We supply bench equipment to molecular biology laboratories, whose staff measure out very small volumes for hours a day. We want a single-channel hand pipette with a digital display that stands up by itself between uses.

1. It measures any volume from 1 to 10 µL in steps of 0.01 µL. The error is at most 1.2% at 10 µL and 3% at 1 µL, weighed to ISO 8655.
2. The volume is entered on keys. A change across the whole range takes at most 10 s, and the setting stays without power.
3. One set of batteries lasts 250 working days, at 500 samples and ten volume changes a day. The user changes it without special tools.
4. The thumb needs at most 6 N to draw and dispense, 14 N to blow out the last drop and 6 N to release a tip. Fitting a tip takes at most 25 N.
5. It survives a push of 50 N on the thumb control, 35 N on the tip release and 45 N on the tip.
6. It hangs on a relaxed left or right hand without being gripped, with up to 10 N on that support.
7. It weighs at most 175 g without a tip, and is at most 180 mm high and 75 mm wide.
8. Standing, it keeps the tip's end at least 50 mm above the bench, and it stays up on a 10° slope.
9. It takes our 10 µL tips: 45 mm long, bore 3.4 mm at the rim narrowing by 0.07 mm per mm, collar 4.5 to 6 mm across. Splashes must not reach the mechanism.
10. It helps to open snap-cap microtubes.
11. It works at 15 to 35 °C, in dry and damp rooms. The outside is wiped with 70% ethanol or 10% bleach.
12. It still works after a fall of 0.8 m.
13. We need 20,000 a year, at a works cost of at most €50 each, tooling apart.

**Design reasoning**

**What the small volumes demand**

At 1 µL the error may be 0.03 µL, so the stroke must repeat to a few hundredths of a millimetre. The hand sets the other loads. I size for 60 N on the plunger, 40 N on the tip release, 50 N along the nozzle and 12 N where the instrument hangs, which leaves a margin over the brief.

**Who moves the piston**

A motor could drive the piston itself. At 300 rpm and a 0.5 mm thread, a 12.7 mm stroke takes 5.1 s. With 500 samples, that is 1,000 strokes a day at about 0.2 A, or 280 mAh. A CR2 cell of about 850 mAh would be flat in three days.

So the thumb moves the piston, and the motor only moves the stop that limits its stroke. From 10 to 1 µL the stop travels 11.5 mm, or 23 turns in 4.6 s. Ten such changes a day for 250 days take about 640 mAh. The remaining 210 mAh allow 24 µA through the year for the display and the sleeping processor.

**A boot, with the nozzle at its top**

A straight pipette has its tip at the bottom and needs a separate stand. I put the plunger upright over a broad foot and let the nozzle leave near the top, 70° from the plunger. The end of a fitted tip then stands 105.3 − 103.2 × sin 20° = 70 mm above the bench. At 45° it would be 32 mm, which fails the brief. At 90° it would be higher still, but the wrist would have to turn further.

The tip reaches 140 mm ahead of the plunger axis. To balance it, the motor and the cell, about 11 g each, lie behind the axis. The foot reaches 35 mm ahead and 27 mm behind and to each side.

**One millimetre of piston**

A 2 mm piston needs only 0.32 mm of stroke for 1 µL, and 3% of that is 10 µm. A 0.8 mm piston needs 20 mm for 10 µL, too long for a thumb that must also blow out. A 1 mm piston has 0.785 mm² and needs 12.7 mm, with 38 µm allowed at 1 µL. The full stroke of 13.4 mm gives 10.5 µL, so 5% is left for calibration.

The piston is ground stainless steel, with a PBT stem moulded over its neck. It passes an O-ring squeezed by 15% and never touches the cylinder. An acetal bush guides it, because a glass-filled plastic would scratch it.

**A stop that keeps its place**

The stop rides on an M4 × 0.5 brass lead screw. One step of 0.01 µL is 12.7 µm, or 9° of the screw. The thread's lead angle is about 2.5°, far below the friction angle, so it holds without power. The returning stem strikes the stop, and the blow passes through the screw and an acetal ring into the guide instead of the gearbox.

The guide holds both ends of the stroke, 34.8 mm apart. Glass-filled nylon can grow by about 0.2% between dry and damp rooms. That is 0.07 mm, or over 5% of the stroke at 1 µL. I choose glass-filled PBT, which takes up little water.

A ramp on the stem closes one switch 0.6 mm before the first stop. The switch tells the processor that the plunger is down and the stop is free to move. After a cell change the same switch gives the drive its home position.

**What the thumb feels**

The return spring has 0.122 N/mm. It gives 16.1 × 0.122 = 2.0 N at the top and 3.6 N at the first stop. With the O-ring and the switch I expect 4.9 N. There the stem meets a ring preloaded by a second spring with 8.5 × 0.675 = 5.7 N, a step that the thumb can feel. Three millimetres further, the total is about 12.4 N.

**Throwing off a tip with 6 N**

With a friction of 0.2, a tip pushed on with 25 N holds with about 18 N. A button that pushes it off directly would need all of that. So fitting a tip cocks a spring, and the button only releases it.

The tip pushes the ejector sleeve back until a latch catches it with 9 N behind it. The nozzle gives way on its own spring, which limits the seating force to about 8.5 N. Fitting takes 9.3 + 8.5 = 18 N. Friction on the latch's two greased faces is 2 × 0.1 × 9 = 1.8 N, and with the latch spring the button takes up to 3.5 N. The latch is PTFE-filled acetal, so that it still slides if the grease is gone. The sleeve flies 4 mm, knocks the tip off and lands on a rubber buffer. A tip seated with 8.5 N holds with about 8.5 × 18 / 25 = 6 N, and the spring still has 8.3 N where the sleeve meets it.

The nozzle is PVDF, which stands ethanol and bleach. A porous plug in it stops splashes. With the sleeve pulled off, the nozzle unscrews, and a wet one is replaced whole.

**Housing and hand**

Front and rear shell, cap, base and foot are ABS with walls near 2 mm. The grip suits either hand. A PBT hook over the forefinger swings 30° to each side, and a rubber washer holds it where it is put.

A battery door would add a moulding and another seam near the spills. Instead the whole base comes off with one coin-slotted screw in five turns, and the cell lies open on the main board. A lip on the toe, with a notch 13 mm wide beneath it, lifts microtube caps.

**Making 20,000 a year for €50**

The cost aim settles the guide. Milled from aluminium, I reckon it at ten minutes of machine time, perhaps €10. A €30,000 mould adds €1.50 a piece in the first year. So one moulding carries plunger, motor, switch and both screw bearings. The other plastic pieces, but for the window's film, are moulded too, which asks for even walls, draft and ribs that run with the draw.

The lead screw, guide sleeve and extension tube are turned, because they need true threads and bores. The cell clips, the tube's tab and the window are stamped or blanked, and the springs are coiled. The keypad and the air seal are compression moulded.

Gear motor with encoder, display glass, switches, cell, O-rings, filter, buffer and screws are bought in standard sizes.

**Order of assembly**

1. Put the lead screw, stop and motor into the guide, then stem, switch and springs. Close it with the mounting plate.
2. Press in the bush, add the O-ring and screw on the cylinder with its seal.
3. Build bracket, latch, socket, guide sleeve and extension tube as a second unit.
4. Lay both units in the front shell and push on the air tube. Add the rear shell and the cap with its hook, and drive four screws.
5. Press on the buttons, screw on the nozzle and snap on the sleeve.
6. Build the base, connect its wires and tighten the coin screw. Home the drive, test for leaks and calibrate by weighing.

**Check against the brief**

1. Range: met; the stop leaves a stroke of 0.2 to 13.4 mm, or 0.16 to 10.5 µL. Step: to be tested; five counts a step need an encoder with 200 counts per screw turn. Error: to be tested. The air cushion, an estimated 85 µL before the tip, stretches under the liquid's weight and must be calibrated out.
2. Change of volume: to be tested; the motor takes 4.6 s at rated speed, with the plunger held down, and entering the value on the keys comes on top. Setting kept: met by the thread, as its lead angle is 2.5° and even a friction of 0.1 holds up to 5.7°. The processor must also store the value, because homing after a cell change moves the stop.
3. Battery life: to be tested; the sum above leaves little spare. Change with a coin: met, as the 2 mm slot takes a 5-cent piece, though the drive must then be homed and a harness still ties the base to the body.
4. Drawing 4.9 of 6 N, blowing out 12.4 of 14 N and fitting 18 of 25 N: met by calculation. Release, with 6 N allowed: met by calculation, at 3.5 N while greased and, with a friction of 0.2, at 2 × 0.2 × 9 + 1.7 = 5.3 N if the latch runs dry. A latch of plain acetal with 13.3 N behind it would then take 2 × 0.3 × 13.3 + 1.7 = 9.7 N. The dry force, and whether 9 N throws off every tip, must be tested.
5. Pushes: to be tested. At 60 N the guide's ears see 30 × 3.9 / 5.3 = 22 N/mm², which is low against about 120 for this PBT, but the screw bosses in the shells are unproven.
6. Hanging on either hand: to be tested.
7. Mass 155 g of 175, height 160 mm of 180, width 58 mm, or about 67 mm with the hook swung aside, of 75: met.
8. Tip 70 mm above the bench, with 50 mm asked: met. Slope: to be tested; a centre of mass 80 mm up must lie 14 mm inside the foot's edge.
9. Tips: met; the nozzle's cone has the tip's taper and a 3.1 mm end, so it touches (3.4 − 3.1) / 0.07 = 4.3 mm deep and is pressed on to 5 mm, and the sleeve's 4.0 mm lip catches even a 4.5 mm collar. Splashes: to be tested.
10. Microtubes: to be tested, as caps differ.
11. Climate: to be tested. Wiping: to be tested. The window is polyester (PET) film, as ethanol can craze polycarbonate. The hook, the buttons, the stem, whose top is wiped too, and the coin screw are PBT, glass-filled for the screw, as bleach attacks acetal and nylon. Their wear and the hook's strength must be tested too.
12. Fall: to be tested; ribs 0.4 and 0.6 mm from the cell spare its clips.
13. Cost: not costed, so the €50 isn't shown; bought parts, mouldings, boards and labour must be priced and added up before release. The moulded guide, the small standard motor and the single cell serve it.

design.py (build123d, millimetres) builds the pieces and their assembly, and ends with product, the parts list, where each made piece names the folder of its shop programs. Its other words: bodies: what moves as one, the first standing still; joins: how the copies of a body hold; joints: a tree, each at 0 in the pose drawn; after: joints that move first; stops: copies that meet at the end of a range; couples: gears, screws, belts and cables; followers: pushed along until they touch; springs: their two ends; cables: drawn only; order: each copy with the way it comes from, and how far; show: about six seconds of the product at work; along: threaded on before the wire is fixed; prop: only held or worked on; bends: pressed aside as the other moves; limbs: a latch, tab or flap that bends as part of its piece; yearly: how many are made in a year; spec: the ratings, loads, sizes and flows of such a product; harnesses: wires and cables with their ends, holds and runs, cut to length. Part 1 of 2:

FILE: design.py
"""Self-standing digital pipette, 1 to 10 uL: a motor sets the volume, the thumb draws and dispenses."""
import functools
import math

from build123d import *


# ---- Housing. The plunger stands on the z axis; the nozzle points to -x.
# Control cage of the outer form: z, front x, half-widths at nose, cheek and flank, x and half-width where widest, back x, half-width there
FORM = [
    (0, -34, 11, 18.5, 24.5, 7, 27, 25, 21),
    (5, -35.5, 12, 19, 25.5, 7, 28, 28, 23),
    (11, -37.5, 13, 19, 26, 7, 29, 37, 27),
    (17, -38.5, 13, 19, 25.5, 5, 29, 41, 27),
    (24, -37.5, 13, 18.5, 25, 2, 26.5, 39.5, 23.5),
    (31, -36, 12.5, 17, 22, 2.5, 23, 35.5, 20.5),
    (36, -34.5, 12.5, 16, 19.5, 4, 20.5, 25, 16),
    (41, -33, 12, 15.5, 18, 5, 18.5, 18, 13),
    (50, -31, 11, 15, 17, 5.5, 17.5, 17, 12),
    (60, -28, 8.5, 14.5, 17, 6, 18, 18, 12),
    (70, -25, 6, 14.5, 18, 7, 19.5, 19, 12.5),
    (80, -23.5, 5.5, 14.5, 19, 7.5, 21, 20.5, 13),
    (88, -23.5, 5.5, 14.5, 19.5, 8.5, 21.5, 21.5, 13.5),
    (93.5, -24.5, 5.5, 14.5, 19.5, 9, 21.5, 22, 14),
    (95.5, -31, 3.5, 13, 19.5, 9, 21.5, 22, 14),
    (96, -43, 2.5, 9.5, 19.5, 9, 21.5, 22, 14),
    (99.5, -48, 8.5, 11.5, 19.5, 9, 21.5, 22, 14),
    (106, -52, 10.5, 13, 19.5, 9, 21.5, 22, 14),
    (111.5, -52, 8.5, 12.5, 19, 9, 21.5, 22, 14),
    (115.5, -47, 4, 12, 18.5, 8.5, 20.5, 22, 14),
    (119.5, -40.5, 4, 11.5, 17.5, 8, 19.5, 22, 14),
    (123.5, -35, 4, 11.5, 16.5, 7, 18, 22, 14),
    (128, -26.5, 4, 11, 15.5, 6, 16.5, 22.5, 14.5),
    (132, -18, 3.5, 10.5, 14, 3, 15.5, 20, 12),
    (135.5, -13.5, 3, 8, 11, 1, 12.5, 13, 8),
    (137.5, -8, 2, 4.5, 6, 0, 6.5, 7, 4),
]
WALL, LAP, GAP, REVEAL = 2, 1.5, 0.1, 0.2  # wall, lap of shells and base, gaps at the seam and round the cap
SEAM = [(0.5, 0), (0.5, 26), (2.5, 38), (3.5, 55), (5.5, 79), (7.5, 102), (6.5, 118), (4.5, 129), (2, 140)]  # x, z: along the widest line
BASE_RIM = [(-25.5, 0, 68), (-24.5, 7, 65.5), (-23.5, 12, 56), (-21, 15, 45), (-16.5, 17, 38.5), (-9, 21, 33.5), (0.5, 24.5, 28),
            (9, 28, 19), (21, 28, 12.5), (33, 19, 11.5), (35, 0, 11.5)]  # where base and shells meet, from nose to heel
HEEL = [(-40, 27.9), (15, 27.2), (23, 26.7), (28.8, 23), (32.4, 16.4), (34.1, 7)]  # behind, the base's tongue stands upright on this outline
TOE_WALL, TOE_STEPS = 3.2, [(-7, 28), (-3, 31.6)]  # ahead, it lies inside the front shell's wall, on a wall that thickens before x and above z
TOE_EDGE = [(-22.1, 2), (-20.4, 10.2), (-18, 12.6), (-2, 19.2)]  # its sharp inner edge, which the wires pass, is broken along this line
FLANK = [(27, 24.2), (32.5, 21.1), (37, 17.2), (41, 15.2)]  # z, y: between them it lies in a rebate, which also passes the lower bosses
CAP_RIM = [(-44, 130), (-34.5, 123), (-28.5, 119), (-23, 117.3), (-16, 119.5), (-11, 124.5), (-6.5, 128), (0, 129)]  # x, z
DECK_Z, HUB_TOP, DISH_Z = 129, 131.9, 133.7  # top of the shells, underside of the cap, floor of its dish
TOP_SCREW_Y, TOP_SCREW_Z, EAR_X, EAR = 9.6, 101, -11.5, 2  # upper shell screws, through bracket and cap legs
LOW_SCREW_Y, LOW_SCREW_Z = 13.5, 36.5  # lower shell screws, through the guide's ears
PILOT, PASS, BOSS = 1.75, 2.4, 4.6  # holes and boss for 2.2 tapping screws
RIB, CRADLE_Y = 1.1, 5.3  # ribs in the shells
SIDES = (1, -1)

# ---- Base
FOOT_H, SILL_Z, LEDGE_Z, BOARD_Z, BOARD_T = 5, 6.3, 12.6, 9.3, 1.2
FOOT = [(-36, 0), (-35, 8.5), (-31, 13.5), (-23, 19), (-8, 26), (8, 27.5), (20, 24.5), (26, 14), (27.5, 0)]
BROW_X, BROW_W, BROW_H = -34.2, 19, 2.6  # the cap opener's lip rises into the toe
DRAW = 0.2  # the leg ends this far above the foot, so that the coin screw draws the base's rim shut
BASE_MOUTH = [(-32.7, 5.7), (-29.2, 11.7), (-25, 15.5), (-8, 24), (1, 26), (15, 25.3), (21, 21.5), (25, 11)]
BOARD = [(-29, 6), (-29, -8), (-25, -14.7), (-7, -23.3), (16, -23.3), (26.5, -17.5), (26.5, 17.5), (16, 22.6), (0, 22.6), (-7, 21.5), (-25, 13)]
BOARD_SCREW_X, BOARD_SCREW_Y, LUG, LEG_X, HEEL_X = 12, 19.5, 2.7, 10.5, 15
KEYPAD_AT, KEYPAD_LEAN, KEYPAD_L, KEYPAD_W, KEYPAD_CROWN = (-33.2, 0, 40), 13, 46, 17, 26
KEY_PITCH, KEY_POCKET, KEY_BOARD_T, KEY_SWITCH_H, KEY_TRAVEL = 14, 4.3, 0.8, 1.9, 0.25
KEY_BOARD = [(-19, 2), (-12, 4.8), (0, 6), (12, 4.8), (19, 2)]  # along the pad, half-width
KEY_PADS = [(-2.4 + 1.6 * k, -7) for k in range(4)]
KEY_TAILS, KEY_TAIL_D, KEY_BARB, KEY_LEADERS = (20, -20.8), 1.6, 5.3, (7.6, 11)  # barbed tails that hold the keypad, pulled through by their leaders
KEY_GLUE = 0.1  # room for the glue under the key board
SOUND_HOLES = [(x, 16) for x in (-2, 1, 4)]  # in the floor under the beeper, where they also drain it
PANEL_AT, PANEL_TURN, PANEL_LEAN = (-18.6, -21.3, 20.2), 24, 7.5
VIEW_W, VIEW_H, OVAL_W, OVAL_H, PANEL_DEPTH = 22.5, 11.5, 37, 21, 2.5
WINDOW_W, WINDOW_H, WINDOW_T, WINDOW_R = 25, 14, 0.5, 2.5
LCD_W, LCD_H, LCD_T, LCD_DEPTH, LCD_PINS, LCD_PITCH = 25.5, 14, 2.2, 3.3, 12, 1.8
PIN_HOLE, CLIP_HOLE, LEG_HOLE = 0.7, 2, 9  # in the boards
DRIVE_NETS, KEY_NETS = ["M1", "M2", "ENC_V", "ENC_A", "ENC_B", "GND", "STOP", "GND"], ["DOWN", "PRESET", "UP", "GND"]
CELL_D, CELL_L, CELL_X = 15.6, 27, 22.5  # CR2 cell
CELL_Z = BOARD_Z + BOARD_T + CELL_D / 2
CELL_STOPS = (-13.9, 13)  # ribs just beyond the cell's flat end and its shoulder, which spare the clips in a fall
CLIP_T, CLIP_W, CLIP_Y, CLIP_FOOT, CLIP_TAIL, CLIP_TAILS, CLIP_TAIL_W, CLIP_NOTCH = 0.25, 7, 17.25, 3, 2, 4, 1.5, 1
CLIP_HOLES = [(CELL_X + k * CLIP_TAILS / 2, s * (CLIP_Y - CLIP_FOOT)) for s in SIDES for k in SIDES]
# From the tails: angle and inner radius of each bend, and the run after it (foot, upright, crown, arm, lip)
CLIP_BENDS = [(-90, 0.5, CLIP_FOOT - 1 - CLIP_T), (90, 0.5, 11.25), (75, 0.75, 0.6), (79, 0.75, 4.6), (55, 0.75, 1.5)]
CLIP_FREE = (0, 0, 0, -4, 0)  # the longest cell bends each free clip by 1, of which 0.7 is drawn

# ---- Pump; but for the stem
PISTON_D, PISTON_L, PISTON_Z, PISTON_NECK, PISTON_NECK_D = 1, 28, 32, (25.5, 27), 0.7
PISTON_LEAD_IN = [(PISTON_D / 2 - 0.15, 0), (PISTON_D / 2, 0.5)]  # passes the O-ring without cutting it
STROKE, BLOWOUT = 13.4, 3  # 10 uL and 5% to calibrate with, and the travel past the first stop
SET_TRAVEL, LEAD = STROKE - 0.2, 0.5  # past 1 uL, until the stem closes the switch, which is the drive's home; lead screw M4 x 0.5
PLATE_Z, PLATE_T, FLANGE_T, SPRING_Z, SEAT_Z = 33, 2.5, 5.5, 37, 54
STEM_D, STEM_TOP, COLLAR_D, COLLAR_T, SLOT = 7.2, 150, 10, 3, 4
COLLAR_Z = SEAT_Z + STROKE
STOP_Z, STOP_H = COLLAR_Z + COLLAR_T, 8
MOTOR_X, MOTOR_Z, MOTOR_HOLES, SHELF_T = 10.5, 91, 9, 2.2
HUB_D, HUB_END, SHAFT_L, SET_SCREW_Z = 5.8, 86, 10, 83.5
THRUST_Z, JOURNAL_D, JOURNAL_L = MOTOR_Z - SHELF_T, 2.4, 2.6  # the lead screw bears up on the shelf, and its end runs in a lug
SCREW_END = STOP_Z - SET_TRAVEL - 0.4 - JOURNAL_L
SHELF_X, SHELF_TAB = (-8.5, 16.5), 3  # the shelf's ends and its tab lie between ribs of the shells
SWITCH_AT, SWITCH_HOLES, SWITCH_T = (-1.5, -9.3, MOTOR_Z), 6.5, 5.8
SWITCH_Z = MOTOR_Z + SWITCH_T / 2
RAMP_Z, RAMP = SWITCH_Z + STROKE + 0.5, 40  # the end of the stem's groove closes the switch 0.6 before the first stop
HOSE_D, PIPE_D, PIPE_HOLE, AIR_BORE, STUB_L = 1.6, 0.8, 0.9, 0.5, 12  # the air tube, bore 0.6, is pushed 4 over a steel capillary at each end
PORT_X, CYLINDER_T, CYLINDER_Z = -11, 2.2, 13.6
SEAL_H, SEAL_GROOVE, GLAND_D, GLAND_DEPTH, BUSH_L = 1.5, 1.2, 2.7, 1.2, 2
COIN_THREAD, COIN_PITCH, COIN_TURNS = (10, 19), 1.5, 5  # a round thread, 5 across and 0.5 deep
COIN_Z = 3  # where its head bears in the foot
COIN_SHANK = (COIN_THREAD[0] - COIN_Z, COIN_THREAD[0] - COIN_Z + COIN_TURNS * COIN_PITCH)
CYLINDER_SCREWS, PLATE_SCREWS, CYLINDER_PEGS = [(6.3, 6.6), (6.3, -6.6), (-17, 0)], [(-7, 6.6), (-7, -6.6)], [(2, 5.8), (2, -5.8)]
PLATE_TAIL = (LEG_X + 4.3, CRADLE_Y + 0.8)  # rests in the rear shell's ribs, which take the coin screw's pull
FLANGE = [(-20, 2.5), (-8.5, 9.3), (0, 9.6), (7.5, 9.3), (9.2, 7)]

# ---- Hook and thumb button
HOOK_SCREW_R, HOOK_SWING, HOOK_HUB_D = 7.3, 30, 19.4
# The hook is a saddle: x and z of its middle, x and z of its edges, half-width
HOOK = [(8, 130.6, 8, 130.6, 5), (14, 130.5, 12, 130.5, 10.5), (20, 130.4, 16.5, 130.4, 13.3), (22.5, 130.6, 18.5, 130.6, 13.3), (23, 134.5, 20.5, 135, 13),
        (26.5, 136, 24.5, 138.5, 13.5), (32, 136, 32, 139.5, 13.5), (38.5, 133.5, 40, 137, 13.5), (44.5, 128.5, 46.5, 130.5, 14.5),
        (48, 122.5, 49.5, 123, 15), (49.5, 117, 50.5, 117, 12), (50.3, 114.5, 50.3, 114.5, 4)]
THUMB = [(0, 150, 3.6, 3.6, 0), (0, 152, 3.6, 3.6, 0), (0, 154.5, 3.8, 4, 0), (0, 156, 6, 7.5, 3), (1, 157, 8.6, 13, 5), (1, 158.5, 8.8, 13.3, 5),
         (0.8, 160, 7.6, 11.5, 2), (1.5, 158.8, 5, 7.5, 5), (1.8, 158.3, 1, 1.5, 5)]  # x, z, half-axes, tilt
BUTTON = [(0.7, 10.3, 6.3, 8.3), (0.7, 14, 6.2, 8.2), (0.7, 18, 6.1, 8.1), (1.2, 20, 5.2, 6.8), (3, 21.7, 2.8, 3.8), (3.5, 22, 0.6, 1)]  # eject button: set-back, height, half-axes

# ---- Nozzle and ejector, in their own frame: z runs out along the nozzle from the snout's face, x is up
MOUTH, DROOP, MOUTH_D = (-42.5, 0, 105.3), 20, 15.1
SLEEVE_END, TIP_GAP, TIP_SEAT, TIP_L = 56.7, 1.5, 5, 45  # gap and seat of tip cone 10
TIP_RIM = SLEEVE_END + TIP_GAP
NOZZLE_END = TIP_RIM + TIP_SEAT
CONE_D, CONE_TAPER, CONE_L = 3.1, 0.07, 8.6  # tip cone 10; at that length its flare lies inside the sleeve
SLEEVE_MOUTH, SLEEVE_BORE, SLEEVE_LIP = 5.4, 4, 1.4  # a lip behind the mouth meets the smallest collar of tip 10, 4.5
EJECT, OVERTRAVEL, RETREAT, PRESS = 4, 0.6, 4, 1.6  # travels of sleeve, nozzle and button
LATCH_S, LATCH_T, LATCH_W, LATCH_HEAD = -24.2, 1.8, 16.2, 15.5
BRACKET_BACK, BRACKET_FLOOR, BRACKET_FRONT, BRACKET_TOP, SPIGOT_END = -31.3, -29.5, -19.5, 8.3, -24.4
BARREL_D, NECK_D, SOCKET_END, SOCKET_LIP = 12.8, 10.8, -1, 2
GUIDE_D, GUIDE_HEAD_D, GUIDE_BORE, CUP_D, CUP_FLOOR, GUIDE_END = 6, 7.6, 3.1, 5.5, 10, 17.5
BUFFER_BORE, BUFFER_D, BUFFER_L, BUFFER_S = 6, 8, 5, SOCKET_END + EJECT  # rubber, stretched on the guide sleeve, that catches the fired socket
STEP_D, BUFFER_GIVE = 6.8, 1.7  # a step under it stops the socket while the latch still rides on the barrel
TUBE_D, TUBE_BACK, TUBE_END, TUBE_THREAD = 3, -32.8, 53.5, (44.5, 51)
TAB_T, TAB_W, TAB_L, TAB_R, TAB_HOLE = 1, 6.2, 10, 2, TUBE_D + 0.1
RING_D, RING_W, RING_CORD, RING_BORE = 2.2, 1.3, 0.8, 3.4  # groove, cord and bore of the nozzle's O-ring
RING_S = TUBE_THREAD[0] - RING_W
GROOVE_D, GROOVE_W, GROOVE_S = 2.3, 0.65, GUIDE_END + RETREAT  # DIN 6799 2.3
NOZZLE_BACK, BUTTON_S, PEG_S = 42.5, -26.2, -27
ELBOW_S, ELBOW_L, ELBOW_R, ELBOW_SEAT = -35.9, 7, 2.4, 3
FILTER_D, FILTER_L, FILTER_END = 1.4, 3, TUBE_END + 3.3
# Springs: wire, outside diameter, active coils, free and fitted length
RETURN_SPRING = (0.45, 6.4, 14, 46.5, COLLAR_Z - SPRING_Z)
BLOWOUT_SPRING = (0.8, 11, 5, 23.5, SEAT_Z - 2 - SPRING_Z)
EJECTOR_SPRING = (0.7, 8, 12, 41.4, SOCKET_END - SOCKET_LIP - SPIGOT_END)
NOZZLE_SPRING = (0.55, 5, 9, 17.8, GROOVE_S - CUP_FLOOR)
LATCH_SPRING = (0.35, 4.2, 5, 10, LATCH_HEAD - BRACKET_TOP)

NOSE = Plane(MOUTH, x_dir=(0, 0, 1), z_dir=(-1, 0, 0)).rotated((0, -DROOP, 0))
KEYS = Plane(KEYPAD_AT, x_dir=(0, -1, 0), z_dir=(-1, 0, 0)).rotated((0, KEYPAD_LEAN, 0))
PANEL = Plane(Pos(PANEL_AT) * Rot(Z=-PANEL_TURN) * Rot(X=90 - PANEL_LEAN))
PLUMB = Vector(-1, 0, 0).rotate(Axis.Y, DROOP)  # straight down, in the nozzle's frame
LOW, HIGH = (Align.CENTER, Align.CENTER, Align.MIN), (Align.CENTER, Align.CENTER, Align.MAX)
CUT, KEEP = Mode.SUBTRACT, Mode.INTERSECT


def turned(*profile):
    """A solid of revolution about z from (radius, z) corners."""
    return Solid.revolve(Face(Wire.make_polygon([(r, 0, z) for r, z in profile])), 360, Axis.Z)


def tube(bore, outside, length):
    return turned((bore / 2, 0), (outside / 2, 0), (outside / 2, length), (bore / 2, length))


def rod(d, start, end, draft=0.0):
    """A pin or hole between two points, which narrows by its draft."""
    way = Vector(end) - Vector(start)
    less = way.length * math.tan(math.radians(draft))
    place = Plane(start, z_dir=way)
    return Solid.make_cone(d / 2, d / 2 - less, way.length, place) if draft else Solid.make_cylinder(d / 2, way.length, place)


def block(x, y, z):
    """A box between limits."""
    return Solid.make_box(x[1] - x[0], y[1] - y[0], z[1] - z[0], Plane((x[0], y[0], z[0])))


def both_sides(half):
    """An outline from its +y half."""
    return [*half, *((p[0], -p[1], *p[2:]) for p in half[::-1] if p[1])]


def loop(half):
    """A smooth closed curve through the points of its +y half."""
    points = both_sides(half) + half[:1]
    return Edge.make_spline(points, [(0, half[1][1], 0)] * 2, parameters=list(range(len(points))), scale=False)


def subdivide(line, closed=False):
    ring = line[-1:] * closed + line + line[:closed]
    inner = [p for a, b, c in zip(ring, ring[1:], ring[2:]) for p in ((a + b * 6 + c) / 8, (b + c) / 2)]
    return inner if closed else [line[0], (line[0] + line[1]) / 2, *inner, line[-1]]


def sculpt(cage, inset=0):
    """The smooth solid in a cage of rings, with flat ends; inset gives the room behind a wall."""
    rings = [subdivide(subdivide(ring, True), True) for ring in cage]
    net = list(zip(*(subdivide(subdivide(list(line))) for line in zip(*rings))))
    rows = []
    for below, row, above in zip(net[:1] + net, net, net[1:] + net[-1:]):
        points = [p - (row[(k + 1) % len(row)] - row[k - 1]).cross(above[k] - below[k]).normalized() * inset for k, p in enumerate(row)]
        if inset and (row is below or row is above):
            points = [Vector(p.X, p.Y, row[0].Z - inset) for p in points]
        rows.append(points[-2:] + points[:-1])
    side = Face.make_surface_from_array_of_points(rows, tol=0.03)
    return Solid(Shell([side, *(Face(Wire([e])) for e in side.edges() if e.is_closed)])).fix()


def oval(plane, a, b):
    """The cage ring of an oval with these half-axes."""
    return [plane.from_local_coords((1.1 * a * math.cos(k * math.pi / 4), 1.1 * b * math.sin(k * math.pi / 4))) for k in range(8)]


@functools.cache
def form(inset=0):
    cage = []
    for z, front, nose, cheek, flank, widest, half, back, rump in FORM:
        reach = 0.3 * half
        flank_x = max(-10, (front + widest - reach) / 2)
        ring = [(back, rump), (widest + reach, half), (widest - reach, half), (flank_x, flank), ((front + flank_x) / 2, cheek), (front, nose)]
        cage.append([Vector(x, y, z) for x, y in both_sides(ring)])
    return sculpt(cage, inset)


def before_snout(shift=0):
    return NOSE * block((-16, 20), (-20, 20), (shift, 20))


def behind_seam(shift=0):
    with BuildPart() as room:
        with BuildSketch(Plane.XZ):
            with BuildLine():
                Spline(SEAM)
                Polyline(SEAM[-1], (SEAM[-1][0], 170), (90, 170), (90, -30), (SEAM[0][0], -30), SEAM[0])
            make_face()
        extrude(amount=60, both=True)
    return Pos(X=shift) * room.part


def cap_rim():
    return Edge.make_spline(CAP_RIM, [(1, -0.7), (1, 0)])


def above_cap_rim(shift=0):
    with BuildPart() as room:
        with BuildSketch(Plane.XZ):
            with BuildLine():
                add(cap_rim())
                Polyline(CAP_RIM[-1], (90, DECK_Z), (90, 170), (CAP_RIM[0][0], 170), CAP_RIM[0])
            make_face()
        extrude(amount=60, both=True)
    return Pos(Z=shift) * room.part


def below_base_rim(shift=0):
    """All under the rim, whose face runs level and square to the wall; shift moves it up and back."""
    rulings = [(min(max(x + 1, -5), 12), x, y, z) for x, y, z in BASE_RIM]
    edges = [loop([(pivot + (x - pivot) * k + shift, y * k, z + shift) for pivot, x, y, z in rulings]) for k in (0.1, 2)]
    return Solid.extrude(Face.make_surface_from_curves(*edges), (0, 0, -100))


def within_heel(grow=0, draft=0):
    with BuildPart() as room:
        with BuildSketch():
            Polygon(both_sides(HEEL)[::-1], align=None)
            offset(amount=grow, kind=Kind.INTERSECTION)
        extrude(amount=40, taper=-draft)
    return room.part


def within_flanks(grow=0):
    outline = Face(Wire.make_polygon([(-30, y + math.copysign(grow, y), z + grow) for z, y in both_sides(FLANK)]))
    return Solid.extrude(outline, (31, 0, -0.8))


def ribs(x, length, height, y, z):
    """A pair of upright ribs about (y, z) and (-y, z), which thicken from their free edge at x toward a shell's wall."""
    with BuildPart() as blades:
        with BuildSketch(Plane.YZ.offset(x)):
            with Locations((y, z), (-y, z)):
                Rectangle(RIB, height)
        extrude(amount=length, taper=-0.55)
    return blades.part


# ---- Housing
def make_front_shell():
    with BuildPart() as shell:
        add(form())
        add(before_snout(), mode=CUT)
        fillet(shell.faces().filter_by(NOSE).edges(), 1.2)
        add(behind_seam(-GAP), mode=CUT)
        with BuildPart(mode=CUT):  # the room inside
            add(form(WALL))
            add(before_snout(-WALL), mode=CUT)
        with BuildPart(mode=CUT):  # rebate for the rear shell's lap
            add(form(0.9))
            add(behind_seam(-LAP - GAP), mode=KEEP)
        with BuildPart():  # screw bosses
            for s in SIDES:
                add(rod(BOSS + 0.6, (-42, s * TOP_SCREW_Y, TOP_SCREW_Z), (EAR_X, s * TOP_SCREW_Y, TOP_SCREW_Z), 0.6))
                add(rod(7.2, (-24, s * LOW_SCREW_Y, LOW_SCREW_Z), (-1, s * LOW_SCREW_Y, LOW_SCREW_Z), 0.6))
                add(Solid.make_wedge(1.8, 22, 7, 0.25, 0, 1.55, 7, Plane((-24, s * 19.5 - 3.5, LOW_SCREW_Z - 0.9), x_dir=(0, 0, 1), z_dir=(0, 1, 0))))
            add(ribs(SHELF_X[0] - GAP, -18, 5, 5, MOTOR_Z - 1.5))  # steady the pump's shelf
            add(before_snout(-WALL / 2), mode=CUT)
            add(form(1), mode=KEEP)
        for s in SIDES:
            add(rod(PILOT, (EAR_X, s * TOP_SCREW_Y, TOP_SCREW_Z), (EAR_X - 17, s * TOP_SCREW_Y, TOP_SCREW_Z), 0.5), mode=CUT)
            add(rod(4.8, (-20, s * LOW_SCREW_Y, LOW_SCREW_Z), (-3, s * LOW_SCREW_Y, LOW_SCREW_Z), 0.6), mode=CUT)
            add(rod(PASS, (-3, s * LOW_SCREW_Y, LOW_SCREW_Z), (0, s * LOW_SCREW_Y, LOW_SCREW_Z)), mode=CUT)
        add(NOSE * rod(MOUTH_D, (0, 0, 1), (0, 0, -WALL - 1)), mode=CUT)
        add([above_cap_rim(), below_base_rim()], mode=CUT)
        add(within_flanks(GAP) & below_base_rim(LAP + 2 * GAP), mode=CUT)  # rebate for the base's tongue
    return shell.part


def make_rear_shell():
    with BuildPart() as shell:
        add(form())
        add(behind_seam(-LAP), mode=KEEP)
        with BuildPart(mode=CUT):  # leaves the lap
            add(block((-10, 20), (-40, 40), (5, 135)))
            add([behind_seam(), form(1)], mode=CUT)
        with BuildPart(mode=CUT):  # the room under the deck
            add(form(WALL))
            split(bisect_by=Plane((5, 0, DECK_Z - WALL)).rotated((0, 1, 0)), keep=Keep.BOTTOM)
        with BuildPart():  # screw wells and bosses
            for s in SIDES:
                add(rod(7, (24, s * TOP_SCREW_Y, TOP_SCREW_Z), (EAR_X + 2 * EAR, s * TOP_SCREW_Y, TOP_SCREW_Z), 0.55))
                add(rod(BOSS + 0.5, (24, s * LOW_SCREW_Y, LOW_SCREW_Z), (1, s * LOW_SCREW_Y, LOW_SCREW_Z), 0.6))
            for gap, z, height in ((0.05, TOP_SCREW_Z + 7, 9), (0.25, DECK_Z - 4.3, 5.6)):  # ribs that take the thrust of bracket and cap
                add(ribs(EAR_X + 2 * EAR + gap, 30, height, TOP_SCREW_Y, z))
            add(ribs(SHELF_X[1] + GAP, 6, 6, (SHELF_TAB + RIB) / 2 + GAP, MOTOR_Z - 1))  # a fork for the pump's shelf
            add(ribs(LEG_X, 31, 26, CRADLE_Y, CELL_Z + 13))  # cradle the cell and carry the plate's tail
            add(rod(CELL_D + 0.4, (CELL_X - 0.1, -9, CELL_Z), (CELL_X - 0.1, 9, CELL_Z)), mode=CUT)
            add([block((0, CELL_X), (-9, 9), (0, CELL_Z + 8.5)), block((0, PLATE_TAIL[0] + 0.3), (-9, 9), (PLATE_Z, PLATE_Z + PLATE_T + 0.3))], mode=CUT)
            for y in CELL_STOPS:  # with a lead-in below
                out = math.copysign(1, y)
                with BuildSketch(Plane.YZ.offset(CELL_X + CLIP_W / 2 + 0.5)):
                    corners = [(0.8, -4.5), (1.5, -4.5), (1.5, 14), (0, 14), (0, -1.5)]
                    Polygon([(y + out * u, CELL_Z + v) for u, v in corners][::int(out)], align=None)
                extrude(amount=15, taper=-0.55)
            add(form(0.9), mode=KEEP)
        for s in SIDES:
            add(rod(5, (24, s * TOP_SCREW_Y, TOP_SCREW_Z), (EAR_X + 3 * EAR, s * TOP_SCREW_Y, TOP_SCREW_Z), 0.55), mode=CUT)
            add(rod(PASS, (0, s * TOP_SCREW_Y, TOP_SCREW_Z), (EAR_X, s * TOP_SCREW_Y, TOP_SCREW_Z)), mode=CUT)
            add(rod(PILOT, (1, s * LOW_SCREW_Y, LOW_SCREW_Z), (16, s * LOW_SCREW_Y, LOW_SCREW_Z), 0.5), mode=CUT)
        add(rod(STEM_D + 0.8, (0, 0, DECK_Z - 3), (0, 0, DECK_Z + 1)), mode=CUT)
        split(bisect_by=Plane((4, 0, DECK_Z)).rotated((0, 0.7, 0)), keep=Keep.BOTTOM)
        add(below_base_rim(), mode=CUT)
        add(within_heel(GAP) & below_base_rim(LAP + 2 * GAP) & form(0.9), mode=CUT)  # rebate for the base's tongue
    return shell.part


def make_cap():
    with BuildPart() as cap:
        add(form())
        add(above_cap_rim(REVEAL), mode=KEEP)
        with BuildPart(mode=CUT):
            add(form(WALL))
            split(bisect_by=Plane.XY.offset(HUB_TOP), keep=Keep.BOTTOM)
        add(block((SEAM[-2][0], 30), (-30, 30), (100, HUB_TOP)), mode=CUT)  # slot for the hook
        with BuildPart(mode=CUT):  # the rear edge, about which the hook swings
            add(block((SEAM[-2][0], 30), (-30, 30), (100, 140)))
            add(rod(39, (0, 0, 130), (0, 0, 140), 3), mode=CUT)
        with BuildSketch(Plane.XZ):  # dish round the stem
            Polygon((0, DISH_Z), (10.3, DISH_Z), (12.5, 139), (0, 139), align=None)
            fillet(vertices().sort_by_distance((10, DISH_Z))[0], 1)
        revolve(axis=Axis.Z, mode=CUT)
        add(rod(9.4, (0, 0, HUB_TOP + 1), (0, 0, DECK_Z + 0.4)))  # collar on which the hook turns
        add(rod(STEM_D + 0.3, (0, 0, 125), (0, 0, 140)), mode=CUT)
        with BuildSketch(Plane.XY.offset(DISH_Z)):  # slot for the hook screw
            SlotArc(Edge.make_circle(HOOK_SCREW_R, start_angle=180 - HOOK_SWING, end_angle=180 + HOOK_SWING), 2.3)
        extrude(amount=HUB_TOP - DISH_Z, mode=CUT)
        for z, grow in ((119, 0), (136, 0.5)):  # opening for the eject button
            with BuildSketch(Plane((-21.4, 0, z))):
                Ellipse(6.8 + grow, 8.8 + grow)
        loft(mode=CUT)
        with BuildSketch(Plane((EAR_X + 1.5 * EAR, 0, TOP_SCREW_Z - 3))):  # legs
            with Locations(*[(0, s * TOP_SCREW_Y) for s in SIDES]):
                Rectangle(EAR - 0.2, 4.6)
        extrude(amount=HUB_TOP + 0.2 - TOP_SCREW_Z + 3, taper=-0.55)
        add([rod(PASS, (EAR_X, s * TOP_SCREW_Y, TOP_SCREW_Z), (0, s * TOP_SCREW_Y, TOP_SCREW_Z)) for s in SIDES], mode=CUT)
    return cap.part


def make_hook():
    cage, ring = [], both_sides([(1.2, 0.25), (1.1, 0.65), (1, 0.92), (0.5, 1.05), (-0.5, 1.05), (-1, 0.92), (-1.1, 0.65), (-1.2, 0.25)])
    for before, (x, z, edge_x, edge_z, half), after in zip(HOOK[:1] + HOOK, HOOK, HOOK[1:] + HOOK[-1:]):
        out = Vector(before[1] - after[1], 0, after[0] - before[0]).normalized()
        cage.append([Vector(x, k * half, z) + Vector(edge_x - x, 0, edge_z - z) * k * k + out * t for t, k in ring])
    with BuildPart() as hook:
        add(sculpt(cage))
        add(rod(HOOK_HUB_D, (0, 0, DECK_Z + 0.3), (0, 0, HUB_TOP)))
        add(rod(BOSS, (-HOOK_SCREW_R, 0, DECK_Z + 1), (-HOOK_SCREW_R, 0, DECK_Z - 3.3), 0.6))
        add([rod(9.6, (0, 0, 120), (0, 0, 133)), rod(PILOT, (-HOOK_SCREW_R, 0, 120), (-HOOK_SCREW_R, 0, 133))], mode=CUT)
    return hook.part


def keypad_oval(grow, deep):
    """The keypad's outline, which runs along x as its pocket is drawn, down to a depth under its crown."""
    with BuildPart() as pocket:
        with BuildSketch(KEYS.offset(-deep)):
            with Locations((0, deep * math.tan(math.radians(KEYPAD_LEAN)) - 0.5)):
                Ellipse(KEYPAD_W / 2 + grow, KEYPAD_L / 2 + grow)
        extrude(amount=deep + 2, dir=(-1, 0, 0))
    return pocket.part


def keypad_tails():
    return [Plane(KEYS.from_local_coords((0, y, -0.8)), z_dir=(1, 0, 0)) for y in KEY_TAILS]


def brow(gap=0):
    """The room of the cap opener's lip."""
    radius = BROW_W ** 2 / 8 / BROW_H + BROW_H / 2
    return rod(2 * (radius + gap), (BROW_X + gap, 0, FOOT_H + BROW_H - radius), (-45, 0, FOOT_H + BROW_H - radius))


def make_base():
    with BuildPart() as base:
        add(form())
        add(below_base_rim(), mode=KEEP)
        band = below_base_rim(LAP) - below_base_rim(-0.3)  # tongue, which locates the shells and sheds spills
        add(band & (within_heel().split(Plane.YZ) + within_flanks()) & form(1))
        add((band & form(WALL + GAP)).split(Plane.YZ.offset(-12), Keep.BOTTOM))
        split(bisect_by=Plane.XY.offset(FOOT_H))
        add(form(TOE_WALL).split(Plane.XY.offset(TOE_STEPS[0][1] - 1)), mode=CUT)
        with BuildPart(mode=CUT):  # the room inside
            add(form(WALL))
            add([block((-50, x), (-40, 40), (z, 140)) for x, z in TOE_STEPS], mode=CUT)
            add([block((-50, x), (-40, 40), (-9, z)) for x, z in ((BOARD_SCREW_X - LUG, LEDGE_Z), (HEEL_X, BOARD_Z), (50, SILL_Z))], mode=CUT)
            add(within_heel(-1.4, 0.8), mode=KEEP)
            for s in SIDES:  # draft for the toe's core
                for z, lean in ((15, 0.015), (20, -0.46)):
                    split(bisect_by=Plane((10, s * 25.5, z), z_dir=(0.012, -s, lean)))
        with BuildSketch(Plane.XY.offset(TOE_STEPS[1][1] - 1)):
            Polygon(both_sides(TOE_EDGE)[::-1], align=None)
        extrude(amount=45, mode=CUT)
        with BuildSketch(Plane((BOARD_SCREW_X - LUG, 0, LEDGE_Z - GAP))):  # the toe's core draws out over the heel
            Rectangle(30, 51.4, align=(Align.MIN, Align.CENTER))
        extrude(amount=15, taper=-0.8, mode=CUT)
        with BuildSketch(Plane.XY.offset(SILL_Z)) as mouth:
            Polygon(both_sides(BASE_MOUTH)[::-1], align=None)
        extrude(amount=FOOT_H - SILL_Z, mode=CUT)
        with BuildSketch(Plane.XY.offset(SILL_Z)):
            add(mouth.sketch_local)
            split(bisect_by=Plane.YZ.offset(HEEL_X + 0.5), keep=Keep.BOTTOM)
        extrude(amount=LEDGE_Z - SILL_Z, taper=1, mode=CUT)
        with BuildPart():  # pads behind keypad and window, lugs for the board
            add(keypad_oval(1.4, KEY_POCKET + 1.4))
            add(PANEL * block((-17, 13.5), (-7.5, 7.5), (-PANEL_DEPTH, 1)))
            add([block((BOARD_SCREW_X - LUG, BOARD_SCREW_X + LUG), sorted((s * (BOARD_SCREW_Y - LUG), s * 30)), (BOARD_Z - 2, BOARD_Z)) for s in SIDES])
            add(form(1), mode=KEEP)
        with BuildSketch(PANEL.offset(-PANEL_DEPTH - 0.01)) as seat:  # seat for the window, open to the back and the middle
            RectangleRounded(WINDOW_W + 0.6, WINDOW_H + 0.6, WINDOW_R + 0.3)
        extrude(amount=20, dir=(1, -0.01, 0), mode=CUT)
        extrude(seat.sketch, amount=4, dir=(0.2, 1, 0), mode=CUT)
        add([rod(PASS, (BOARD_SCREW_X, s * BOARD_SCREW_Y, 6), (BOARD_SCREW_X, s * BOARD_SCREW_Y, 10)) for s in SIDES], mode=CUT)
        add(keypad_oval(0, KEY_POCKET), mode=CUT)
        with BuildSketch(KEYS.offset(-KEY_POCKET + 0.1)):  # way for the key wires
            with Locations((0, KEY_PADS[0][1])):
                RectangleRounded(8, 4, 1)
        extrude(amount=2.5, dir=(1, 0, 0), mode=CUT)
        add([tail * rod(KEY_TAIL_D, (0, 0, 0), (0, 0, 7)) for tail in keypad_tails()], mode=CUT)
        with BuildSketch(KEYS.offset(-KEY_POCKET - 0.2)):  # pegs that place the key board
            with GridLocations(8.2, 31, 2, 2):
                Circle(0.5)
        extrude(amount=1, dir=(-1, 0, 0))
        add(brow(0.15), mode=CUT)
        with BuildPart(mode=Mode.PRIVATE) as recess:  # oval round the display; the far one takes the label
            with BuildSketch(PANEL.offset(-2.5)):
                with Locations((-0.3, -1.2)):
                    Ellipse(OVAL_W / 2, OVAL_H / 2)
            extrude(amount=4, dir=(0, -1, 0))
            add(Pos(PANEL.z_dir * 0.4) * form(0.9), mode=CUT)
        add([recess.part, recess.part.mirror(Plane.XZ)], mode=CUT)
        for deep, grow in ((PANEL_DEPTH + 0.1, 0), (-0.4, 3.4)):
            with BuildSketch(PANEL.offset(-deep)):
                Rectangle(VIEW_W - 1 + grow, VIEW_H + grow / 4)
        loft(mode=CUT)
    return base.part


def make_foot():
    with BuildPart() as foot:
        for z, size in ((0, 0.985), (FOOT_H, 1)):
            with BuildSketch(Plane.XY.offset(z)):
                make_face(loop([(x * size, y * size) for x, y in FOOT]))
        loft()
        chamfer(foot.faces().sort_by(Axis.Z)[-1].edges(), 0.4)
        with BuildPart():  # the cap opener's lip
            for z, size in ((FOOT_H - 1, 0.996), (FOOT_H + BROW_H + 1, 0.993)):
                with BuildSketch(Plane.XY.offset(z)):
                    make_face(loop([(x * size, y * size) for x, y in FOOT]))
            loft()
            add(brow(), mode=KEEP)
        with BuildSketch(Plane.XY.offset(FOOT_H)) as lip:  # locates the base
            Polygon(both_sides(BASE_MOUTH)[::-1], align=None)
            offset(amount=-0.25, kind=Kind.INTERSECTION)
        extrude(amount=1.2)
        with BuildSketch(Plane.XY.offset(FOOT_H + 1.2)):
            offset(lip.sketch_local, amount=-1, kind=Kind.INTERSECTION)
        extrude(amount=WALL - FOOT_H - 1.2, taper=1, mode=CUT)
        add(block((-32.5, -25.5), (-7.5, 7.5), (1, 4.2)))
        add(block((-40, -27), (-6.5, 6.5), (0, 2.2)), mode=CUT)  # notch under the cap-opener lip
        with Locations((LEG_X, 0, 0)):  # recess for the coin screw, socket for the leg
            add(turned((0, 1), (8.2, 1), (8.1, 5), (5.2, 5), (5.1, 7.5), (3.95, 7.5), (3.85, 5), (0, 5)))
            add(turned((0, 0), (6.5, 0), (6.4, COIN_Z), (2.5, COIN_Z), (2.5, 5), (0, 5)), mode=CUT)
        add(rod(3, (-21, 0, 1), (-21, 0, BOARD_Z), 1))
        add([rod(1.5, (x, y, 0), (x, y, WALL)) for x, y in SOUND_HOLES], mode=CUT)
        for s in SIDES:
            add(rod(BOSS + 0.2, (BOARD_SCREW_X, s * BOARD_SCREW_Y, 1), (BOARD_SCREW_X, s * BOARD_SCREW_Y, BOARD_Z - 2), 1))
            add(rod(PILOT, (BOARD_SCREW_X, s * BOARD_SCREW_Y, BOARD_Z), (BOARD_SCREW_X, s * BOARD_SCREW_Y, 1.6)), mode=CUT)
    return foot.part


def make_coin_screw():  # its neck keeps it captive in the foot
    with BuildPart() as screw:
        start, end = COIN_SHANK
        add(turned((0, -2.6), (6, -2.6), (6, 0), (1.9, 0), (1.9, start - 0.5), (2.5, start), (2.5, end), (0, end)))
        with Locations((0, 0, -11)):
            Cylinder(10, 2, rotation=(0, 90, 0), mode=CUT)
    return screw.part


def make_keypad():
    def crown(lift):
        return KEYS * rod(2 * (KEYPAD_CROWN + lift), (0, -30, -KEYPAD_CROWN), (0, 30, -KEYPAD_CROWN))

    with BuildPart() as pad:
        add(keypad_oval(0.1, KEY_POCKET))
        add(crown(0), mode=KEEP)
        with BuildPart():  # the three keys, in a raised chain
            with BuildSketch(KEYS.offset(-1.5)):
                Ellipse(6.2, 7)
                with GridLocations(0, 2 * KEY_PITCH, 1, 2):
                    Ellipse(4, 5)
                Rectangle(4.6, 2 * KEY_PITCH)
                fillet(vertices().filter_by(lambda v: abs(abs(v.X) - 2.3) < 0.01), 1.5)
            extrude(amount=3)
            add(crown(0.5), mode=KEEP)
        with BuildPart(mode=CUT):  # ring and arrows, felt by the finger
            with BuildSketch(KEYS.offset(-1.5)):
                Ellipse(4.8, 5.7)
                Ellipse(3.7, 4.5, mode=CUT)
                with PolarLocations(KEY_PITCH, 2, 90):
                    Polygon((2.6, 0), (-2, 2.2), (-0.8, 0), (-2, -2.2), align=None)
            extrude(amount=3)
            add(crown(0.2), mode=CUT)
        with BuildPart(mode=CUT):
            add(keypad_oval(-1.2, KEY_POCKET + 0.1))
            add(crown(-1), mode=KEEP)
        pusher = KEY_GLUE + KEY_BOARD_T + KEY_SWITCH_H - KEY_POCKET
        add([KEYS * rod(3, (0, k * KEY_PITCH, pusher), (0, k * KEY_PITCH, -0.8)) for k in (-1, 0, 1)])
        r = KEY_TAIL_D / 2
        for tail, end in zip(keypad_tails(), KEY_LEADERS):
            add(tail * turned((0, 0), (r, 0), (r, KEY_BARB), (r + 0.25, KEY_BARB), (0.6, KEY_BARB + 1.3), (0.6, end), (0, end)))
    return pad.part


def make_window():
    with BuildPart() as window:
        with BuildSketch():
            RectangleRounded(WINDOW_W, WINDOW_H, WINDOW_R)
        extrude(amount=WINDOW_T)
    return window.part


def lcd_pins():
    """Where the display's pins leave its lower edge."""
    return [PANEL.from_local_coords(((k - LCD_PINS / 2 + 1.5) * LCD_PITCH, -LCD_H / 2, -LCD_DEPTH - LCD_T - 0.1)) for k in range(LCD_PINS)]


def make_main_board():
    with BuildPart() as board:
        with BuildSketch():
            Polygon(BOARD, align=None)
            for d, places in ((LEG_HOLE, [(LEG_X, 0)]), (PASS, both_sides([(BOARD_SCREW_X, BOARD_SCREW_Y)])), (CLIP_HOLE, CLIP_HOLES),
                              (PIN_HOLE, [(p.X, p.Y) for p in lcd_pins()])):
                with Locations(places):
                    Circle(d / 2, mode=CUT)
        extrude(amount=BOARD_T)
    return board.part


def make_key_board():
    with BuildPart() as board:
        with BuildSketch():
            Polygon([(x, y) for y, x in both_sides(KEY_BOARD)], align=None)
            with Locations(KEY_PADS):
                Circle(PIN_HOLE / 2, mode=CUT)
        extrude(amount=KEY_BOARD_T)
    return board.part


def make_clip():  # it stands on its foot, so that the tails at the toe are pulled, not bent
    with BuildPart() as clip:
        with BuildSketch(Plane.YZ):
            with BuildLine():
                run = Line((-CLIP_FOOT, -CLIP_TAIL), (-CLIP_FOOT, -CLIP_BENDS[0][1]))
                for angle, radius, length in CLIP_BENDS:
                    bend = JernArc(run @ 1, run % 1, radius + CLIP_T / 2, angle)
                    run = Line(bend @ 1, bend @ 1 + (bend % 1) * length)
            trace(line_width=CLIP_T)
        extrude(amount=CLIP_W / 2, both=True)
        with Locations(*[(x, -CLIP_FOOT, 1) for x in (-CLIP_TAILS, 0, CLIP_TAILS)]):  # leaves two solder tails
            Box(CLIP_TAILS - CLIP_TAIL_W, 2 * CLIP_NOTCH, CLIP_TAIL + 1, align=HIGH, mode=CUT)
    return clip.part


def make_display():
    with BuildPart() as display:
        add(PANEL * block((-LCD_W / 2, LCD_W / 2), (-LCD_H / 2, LCD_H / 2), (-LCD_DEPTH - LCD_T, -LCD_DEPTH)))
        add([rod(0.5, p + Vector(0, 0, 2), (p.X, p.Y, BOARD_Z - 0.8)) for p in lcd_pins()])
    return display.part


def make_cell():
    return turned((0, 0), (7.3, 0), (CELL_D / 2, 0.5), (CELL_D / 2, 25.4), (7.3, 25.9), (2.8, 25.9), (2.8, CELL_L), (0, CELL_L))


def make_key_switch():
    with BuildPart() as case:
        Box(2.8, 4.2, 1.4, align=LOW)
        add(rod(1.9, (0, 0, 0.7), (0, 0, 2)), mode=CUT)
    return case.part


def make_key_plunger():
    return rod(1.8, (0, 0, 0.7 + KEY_TRAVEL), (0, 0, KEY_SWITCH_H))


def make_switch():
    with BuildPart() as case:
        add(block((-6.4, 6.4), (-1.5, 5), (0, SWITCH_T)))
        add([block((x - 0.25, x + 0.25), (-5, -1.5), (2.3, 3.5)) for x in (-5.08, 0, 5.08)])
        add([rod(2, (s * SWITCH_HOLES / 2, 0, 0), (s * SWITCH_HOLES / 2, 0, 6)) for s in SIDES], mode=CUT)
        add(rod(1.7, (1.5, 2.6, 2.9), (1.5, 5, 2.9)), mode=CUT)
    return case.part


def make_switch_plunger():
    with BuildPart() as plunger:
        add(rod(1.6, (1.5, 4.6, 2.9), (1.5, 7.1, 2.9)))
        fillet(plunger.edges().group_by(Axis.Y)[-1], 0.6)
    return plunger.part


def make_motor():
    with BuildPart() as motor:
        Box(12, 10, 9, align=HIGH)  # gearbox
        with BuildSketch(Plane.XY.offset(-9)):
            Circle(6)
            Rectangle(13, 10, mode=KEEP)
        extrude(amount=-15)
        add([rod(5, (0, 0, -24), (0, 0, -29)), block((-6, 6), (-5, 5), (-27, -26)), rod(7.6, (0, 0, -29), (0, 0, -32))])  # encoder
        add(rod(4, (0, 0, 0), (0, 0, 0.8)))
        add(rod(3.06, (0, 0, -4.5), (0, 0, 1)), mode=CUT)
        add([rod(1.6, (s * MOTOR_HOLES / 2, 0, 0), (s * MOTOR_HOLES / 2, 0, -2.5)) for s in SIDES], mode=CUT)
    return motor.part


def make_motor_shaft():
    with BuildPart() as shaft:
        add(rod(3, (0, 0, -4.5), (0, 0, SHAFT_L)))
        add(block((-2, 2), (1, 2), (1, SHAFT_L)), mode=CUT)
    return shaft.part


# ---- Pump
def button_ring(r):
    """The ring by which the thumb button catches in the stem"""
    return Pos(Z=STEM_TOP - 3.5) * turned((0, -0.8), (r - 0.15, -0.8), (r, -0.2), (r, 0.2), (r - 0.15, 0.5), (0, 0.5))


def make_thumb_button():
    with BuildPart() as button:
        add(sculpt([oval(Plane((x, 0, z)).rotated((0, -tilt, 0)), a, b) for x, z, a, b, tilt in THUMB]))
        add([rod(4.48, (0, 0, STEM_TOP + 0.5), (0, 0, STEM_TOP - 6), 0.5), button_ring(2.3)])
        add(rod(2.4, (0, 0, STEM_TOP - 6), (0, 0, STEM_TOP + 6), 0.6), mode=CUT)
    return button.part


def make_stem():
    with BuildPart() as stem:
        add(turned((0, 55), (2, 55), (2, COLLAR_Z), (COLLAR_D / 2, COLLAR_Z), (COLLAR_D / 2, STOP_Z), (STEM_D / 2, STOP_Z), (STEM_D / 2, STEM_TOP),
                   (2.2, STEM_TOP), (1.8, RAMP_Z + 1), (0, RAMP_Z + 1)))
        add(block((3, 6.2), (-SLOT / 2, SLOT / 2), (COLLAR_Z, STOP_Z)))  # key in the guide's slot
        with BuildSketch(Plane.YZ):
            Polygon((1, STOP_Z), (4, STOP_Z), *[(y, RAMP_Z + (y - STEM_D / 2) / math.tan(math.radians(RAMP))) for y in (4, 1)], align=None)
            mirror(about=Plane.YZ)
        extrude(amount=1.5, both=True, mode=CUT)
        add([Pos(Z=PISTON_Z) * make_piston(), button_ring(2.27)], mode=CUT)
    return stem.part


def make_piston():  # its neck anchors it in the stem
    r, neck, (start, end) = PISTON_D / 2, PISTON_NECK_D / 2, PISTON_NECK
    return turned((0, 0), *PISTON_LEAD_IN, (r, start), (neck, start), (neck, end), (r, end), (r, PISTON_L), (0, PISTON_L))


def make_guide(staked=True):
    foot, rest, (front, back) = PLATE_Z + PLATE_T, STOP_Z - SET_TRAVEL, SHELF_X
    shelf = [(front, 11.5), (0, 11.7), (5, 11.5), (back, 6.3), (back, SHELF_TAB / 2), (back + 2, SHELF_TAB / 2 - 0.2)]
    with BuildPart() as guide:
        for outline, top, under in ((FLANGE, foot + FLANGE_T, False), (shelf, MOTOR_Z, True)):
            with BuildPart():  # flange and shelf, which thin away from the parting
                with BuildSketch(Plane.XY.offset(top)):
                    Polygon(both_sides(outline)[::-1], align=None)
                    if under:
                        split(bisect_by=Plane.XZ.offset(-6.3))
                extrude(amount=-FLANGE_T, dir=(0, 0, 1))
                with BuildSketch(Plane.XZ):
                    level, way = (top, -1) if under else (foot, 1)
                    thick = SHELF_T if under else FLANGE_T
                    Polygon([(x, level + way * h) for x, h in ((-25, 0), (25, 0), (25, thick - 0.3), (0, thick), (-25, thick - 0.3))][::way], align=None)
                extrude(amount=20, both=True, mode=KEEP)
        add(turned((0, foot), (7.7, foot), (7.7, rest), (6.6, rest), (6.6, MOTOR_Z - 1), (0, MOTOR_Z - 1)))
        add(rod(HUB_D, (MOTOR_X, 0, THRUST_Z), (MOTOR_X, 0, MOTOR_Z)))  # seat for the thrust ring
        with BuildSketch(Plane.XY.offset(SCREW_END + JOURNAL_L - GAP)):  # lug for the lead screw's end
            Polygon(both_sides([(6, 3), (MOTOR_X + 1.3, 2.7), (MOTOR_X + 2.8, 1.2)])[::-1], align=None)
            with Locations((MOTOR_X, 0)):
                Circle((JOURNAL_D + GAP) / 2, mode=CUT)
        extrude(amount=-JOURNAL_L)
        with BuildSketch(Plane.YZ.offset(-1)):  # ears
            with Locations((0, LOW_SCREW_Z + 1)):
                RectangleRounded(2 * LOW_SCREW_Y + 5.4, 4, 1)
            with Locations(*[(s * LOW_SCREW_Y, LOW_SCREW_Z) for s in SIDES]):
                Circle(2.9)
                Circle(PASS / 2, mode=CUT)
        extrude(amount=2)
        add(turned((0, foot), (6.45, foot), (6.25, SEAT_Z), (5.25, SEAT_Z), (5.1, STOP_Z + 0.5), (4.5, STOP_Z + 1), (4.3, MOTOR_Z - 2.5),
                   (STEM_D / 2 + 0.1, MOTOR_Z - 2.5), (STEM_D / 2 + 0.1, MOTOR_Z), (0, MOTOR_Z)), mode=CUT)
        slot = (-SLOT / 2 - 0.1, SLOT / 2 + 0.1)
        add([block((0, 8), slot, (rest, STOP_Z + STOP_H + 1)), block((0, 6.4), slot, (foot, rest))], mode=CUT)
        for d, places, z in ((2.5, CYLINDER_SCREWS, foot), (PILOT, PLATE_SCREWS, foot), (4, [(PORT_X, 0)], foot), (4.2, [(MOTOR_X, 0)], MOTOR_Z - 1),
                             (3.4, [(MOTOR_X, 0)], MOTOR_Z - FLANGE_T), (1.8, both_sides([(MOTOR_X, MOTOR_HOLES / 2)]), MOTOR_Z - FLANGE_T)):
            add([rod(d, (x, y, z), (x, y, z + FLANGE_T)) for x, y in places], mode=CUT)
        with Locations(*[Vector(SWITCH_AT) + (s * SWITCH_HOLES / 2, 0, 0) for s in SIDES]):  # studs, staked over the switch
            add(rod(1.95, (0, 0, 0), (0, 0, SWITCH_T + (0 if staked else 1.65)), 0.55))
            if staked:
                add(rod(3, (0, 0, SWITCH_T), (0, 0, SWITCH_T + 0.6)))
    return guide.part


def make_plate():
    top, (start, end) = PLATE_Z + PLATE_T, COIN_THREAD
    with BuildPart() as plate:
        with BuildSketch(Plane.XY.offset(PLATE_Z)):
            Polygon(both_sides([*FLANGE, PLATE_TAIL])[::-1], align=None)
        extrude(amount=PLATE_T)
        add(turned((0, top), (6.38, top), (6.35, SPRING_Z), (2.5, SPRING_Z), (2.4, SPRING_Z + 1.2), (0, SPRING_Z + 1.2)))  # spring seat
        r, ceiling = GLAND_D / 2, PLATE_Z + GLAND_DEPTH + BUSH_L  # gland with a lead-in, and the bush's seat
        add(turned((0, PLATE_Z), (r + 0.2, PLATE_Z), (r, PLATE_Z + 0.35), (r, ceiling), (0.8, ceiling), (0.8, SPRING_Z), (1.3, SPRING_Z + 1.2), (0, SPRING_Z + 1.2)), mode=CUT)
        add(rod(8.2, (LEG_X, 0, PLATE_Z), (LEG_X, 0, FOOT_H + DRAW), 0.6))  # leg for the coin screw
        with Locations((LEG_X, 0, 0)):
            add(turned((0, FOOT_H), (2.75, FOOT_H), (2.65, start), (2.5, start), (2.5, end), (2.1, end), (2.3, top), (0, top)), mode=CUT)
        with Locations((PORT_X, 0, top)):  # socket for the stub, with a well for the epoxy
            add(turned((0, 0), (1.85, 0), (1.75, 5), (0, 5)))
            add(turned((0, -PLATE_T), (PIPE_HOLE / 2, -PLATE_T), (PIPE_HOLE / 2, 2.5), (0.9, 5), (0, 5)), mode=CUT)
        add([rod(1.65, (x, y, PLATE_Z), (x, y, PLATE_Z + 1.6)) for x, y in CYLINDER_PEGS], mode=CUT)
        for d, places in ((2.7, CYLINDER_SCREWS), (PASS, PLATE_SCREWS)):
            add([rod(d, (x, y, PLATE_Z), (x, y, top)) for x, y in places], mode=CUT)
    return plate.part

def make_bush():  # the plunger's lower bearing, which centres the piston in its seal; greased with it
    r, bore = GLAND_D / 2 + 0.025, PISTON_D / 2 + 0.05
    return turned((bore, 0), (r, 0), (r, BUSH_L - 0.3), (r - 0.1, BUSH_L), (bore, BUSH_L))


def make_stub():
    return tube(AIR_BORE, PIPE_D, STUB_L)


def teardrop(width):
    """The band round piston and air port."""
    with BuildSketch() as band:
        for grow, mode in ((width / 2, Mode.ADD), (-width / 2, CUT)):
            wide, narrow = 3.2 + grow, 2 + grow
            lean = math.asin((wide - narrow) / -PORT_X)
            a, b = (Vector(x - r * math.sin(lean), r * math.cos(lean)) for x, r in ((0, wide), (PORT_X, narrow)))
            with BuildLine():
                ThreePointArc((a.X, -a.Y), (wide, 0), a)
                Line(a, b)
                ThreePointArc(b, (PORT_X - narrow, 0), (b.X, -b.Y))
                Line((b.X, -b.Y), (a.X, -a.Y))
            make_face(mode=mode)
    return band.sketch


def make_cylinder():
    with BuildPart() as cylinder:
        with BuildSketch():
            Polygon(both_sides([(-20, 2.5), (-3, 4.9), (4.5, 9.3), (7.5, 9.3), (9.2, 7), (8.5, 4.5), (6, 2.5)])[::-1], align=None)
            with Locations(CYLINDER_SCREWS):
                Circle(1.35, mode=CUT)
        extrude(amount=-CYLINDER_T)
        add(rod(4.2, (0, 0, -1), (0, 0, CYLINDER_Z - PLATE_Z), 0.6))
        with BuildSketch(Plane.XY.offset(-CYLINDER_T)):  # rib against the seal's push
            Rectangle(14.4, 1.6, align=(Align.MAX, Align.CENTER))
        extrude(amount=-3, taper=1)
        add(rod(1.7, (0, 0, 0), (0, 0, CYLINDER_Z + 1.3 - PLATE_Z), 0.5), mode=CUT)
        extrude(teardrop(1.7), amount=-SEAL_GROOVE, mode=CUT)
        add(block((PORT_X - 0.4, 0), (-0.3, 0.3), (-0.4, 0)), mode=CUT)  # air channel
        add([rod(1.5, (x, y, 0), (x, y, 1.3)) for x, y in CYLINDER_PEGS])
    return cylinder.part


def make_teardrop_seal():
    with BuildPart() as seal:
        extrude(teardrop(1.1), amount=SEAL_H)
    return seal.part


def make_seat():  # its skirt lands on the plate at the end of the blowout
    end = SPRING_Z + BLOWOUT - SEAT_Z
    return turned((3.45, 0), (6.1, 0), (6.1, -2), (4.5, -2), (4.38, end), (3.58, end))
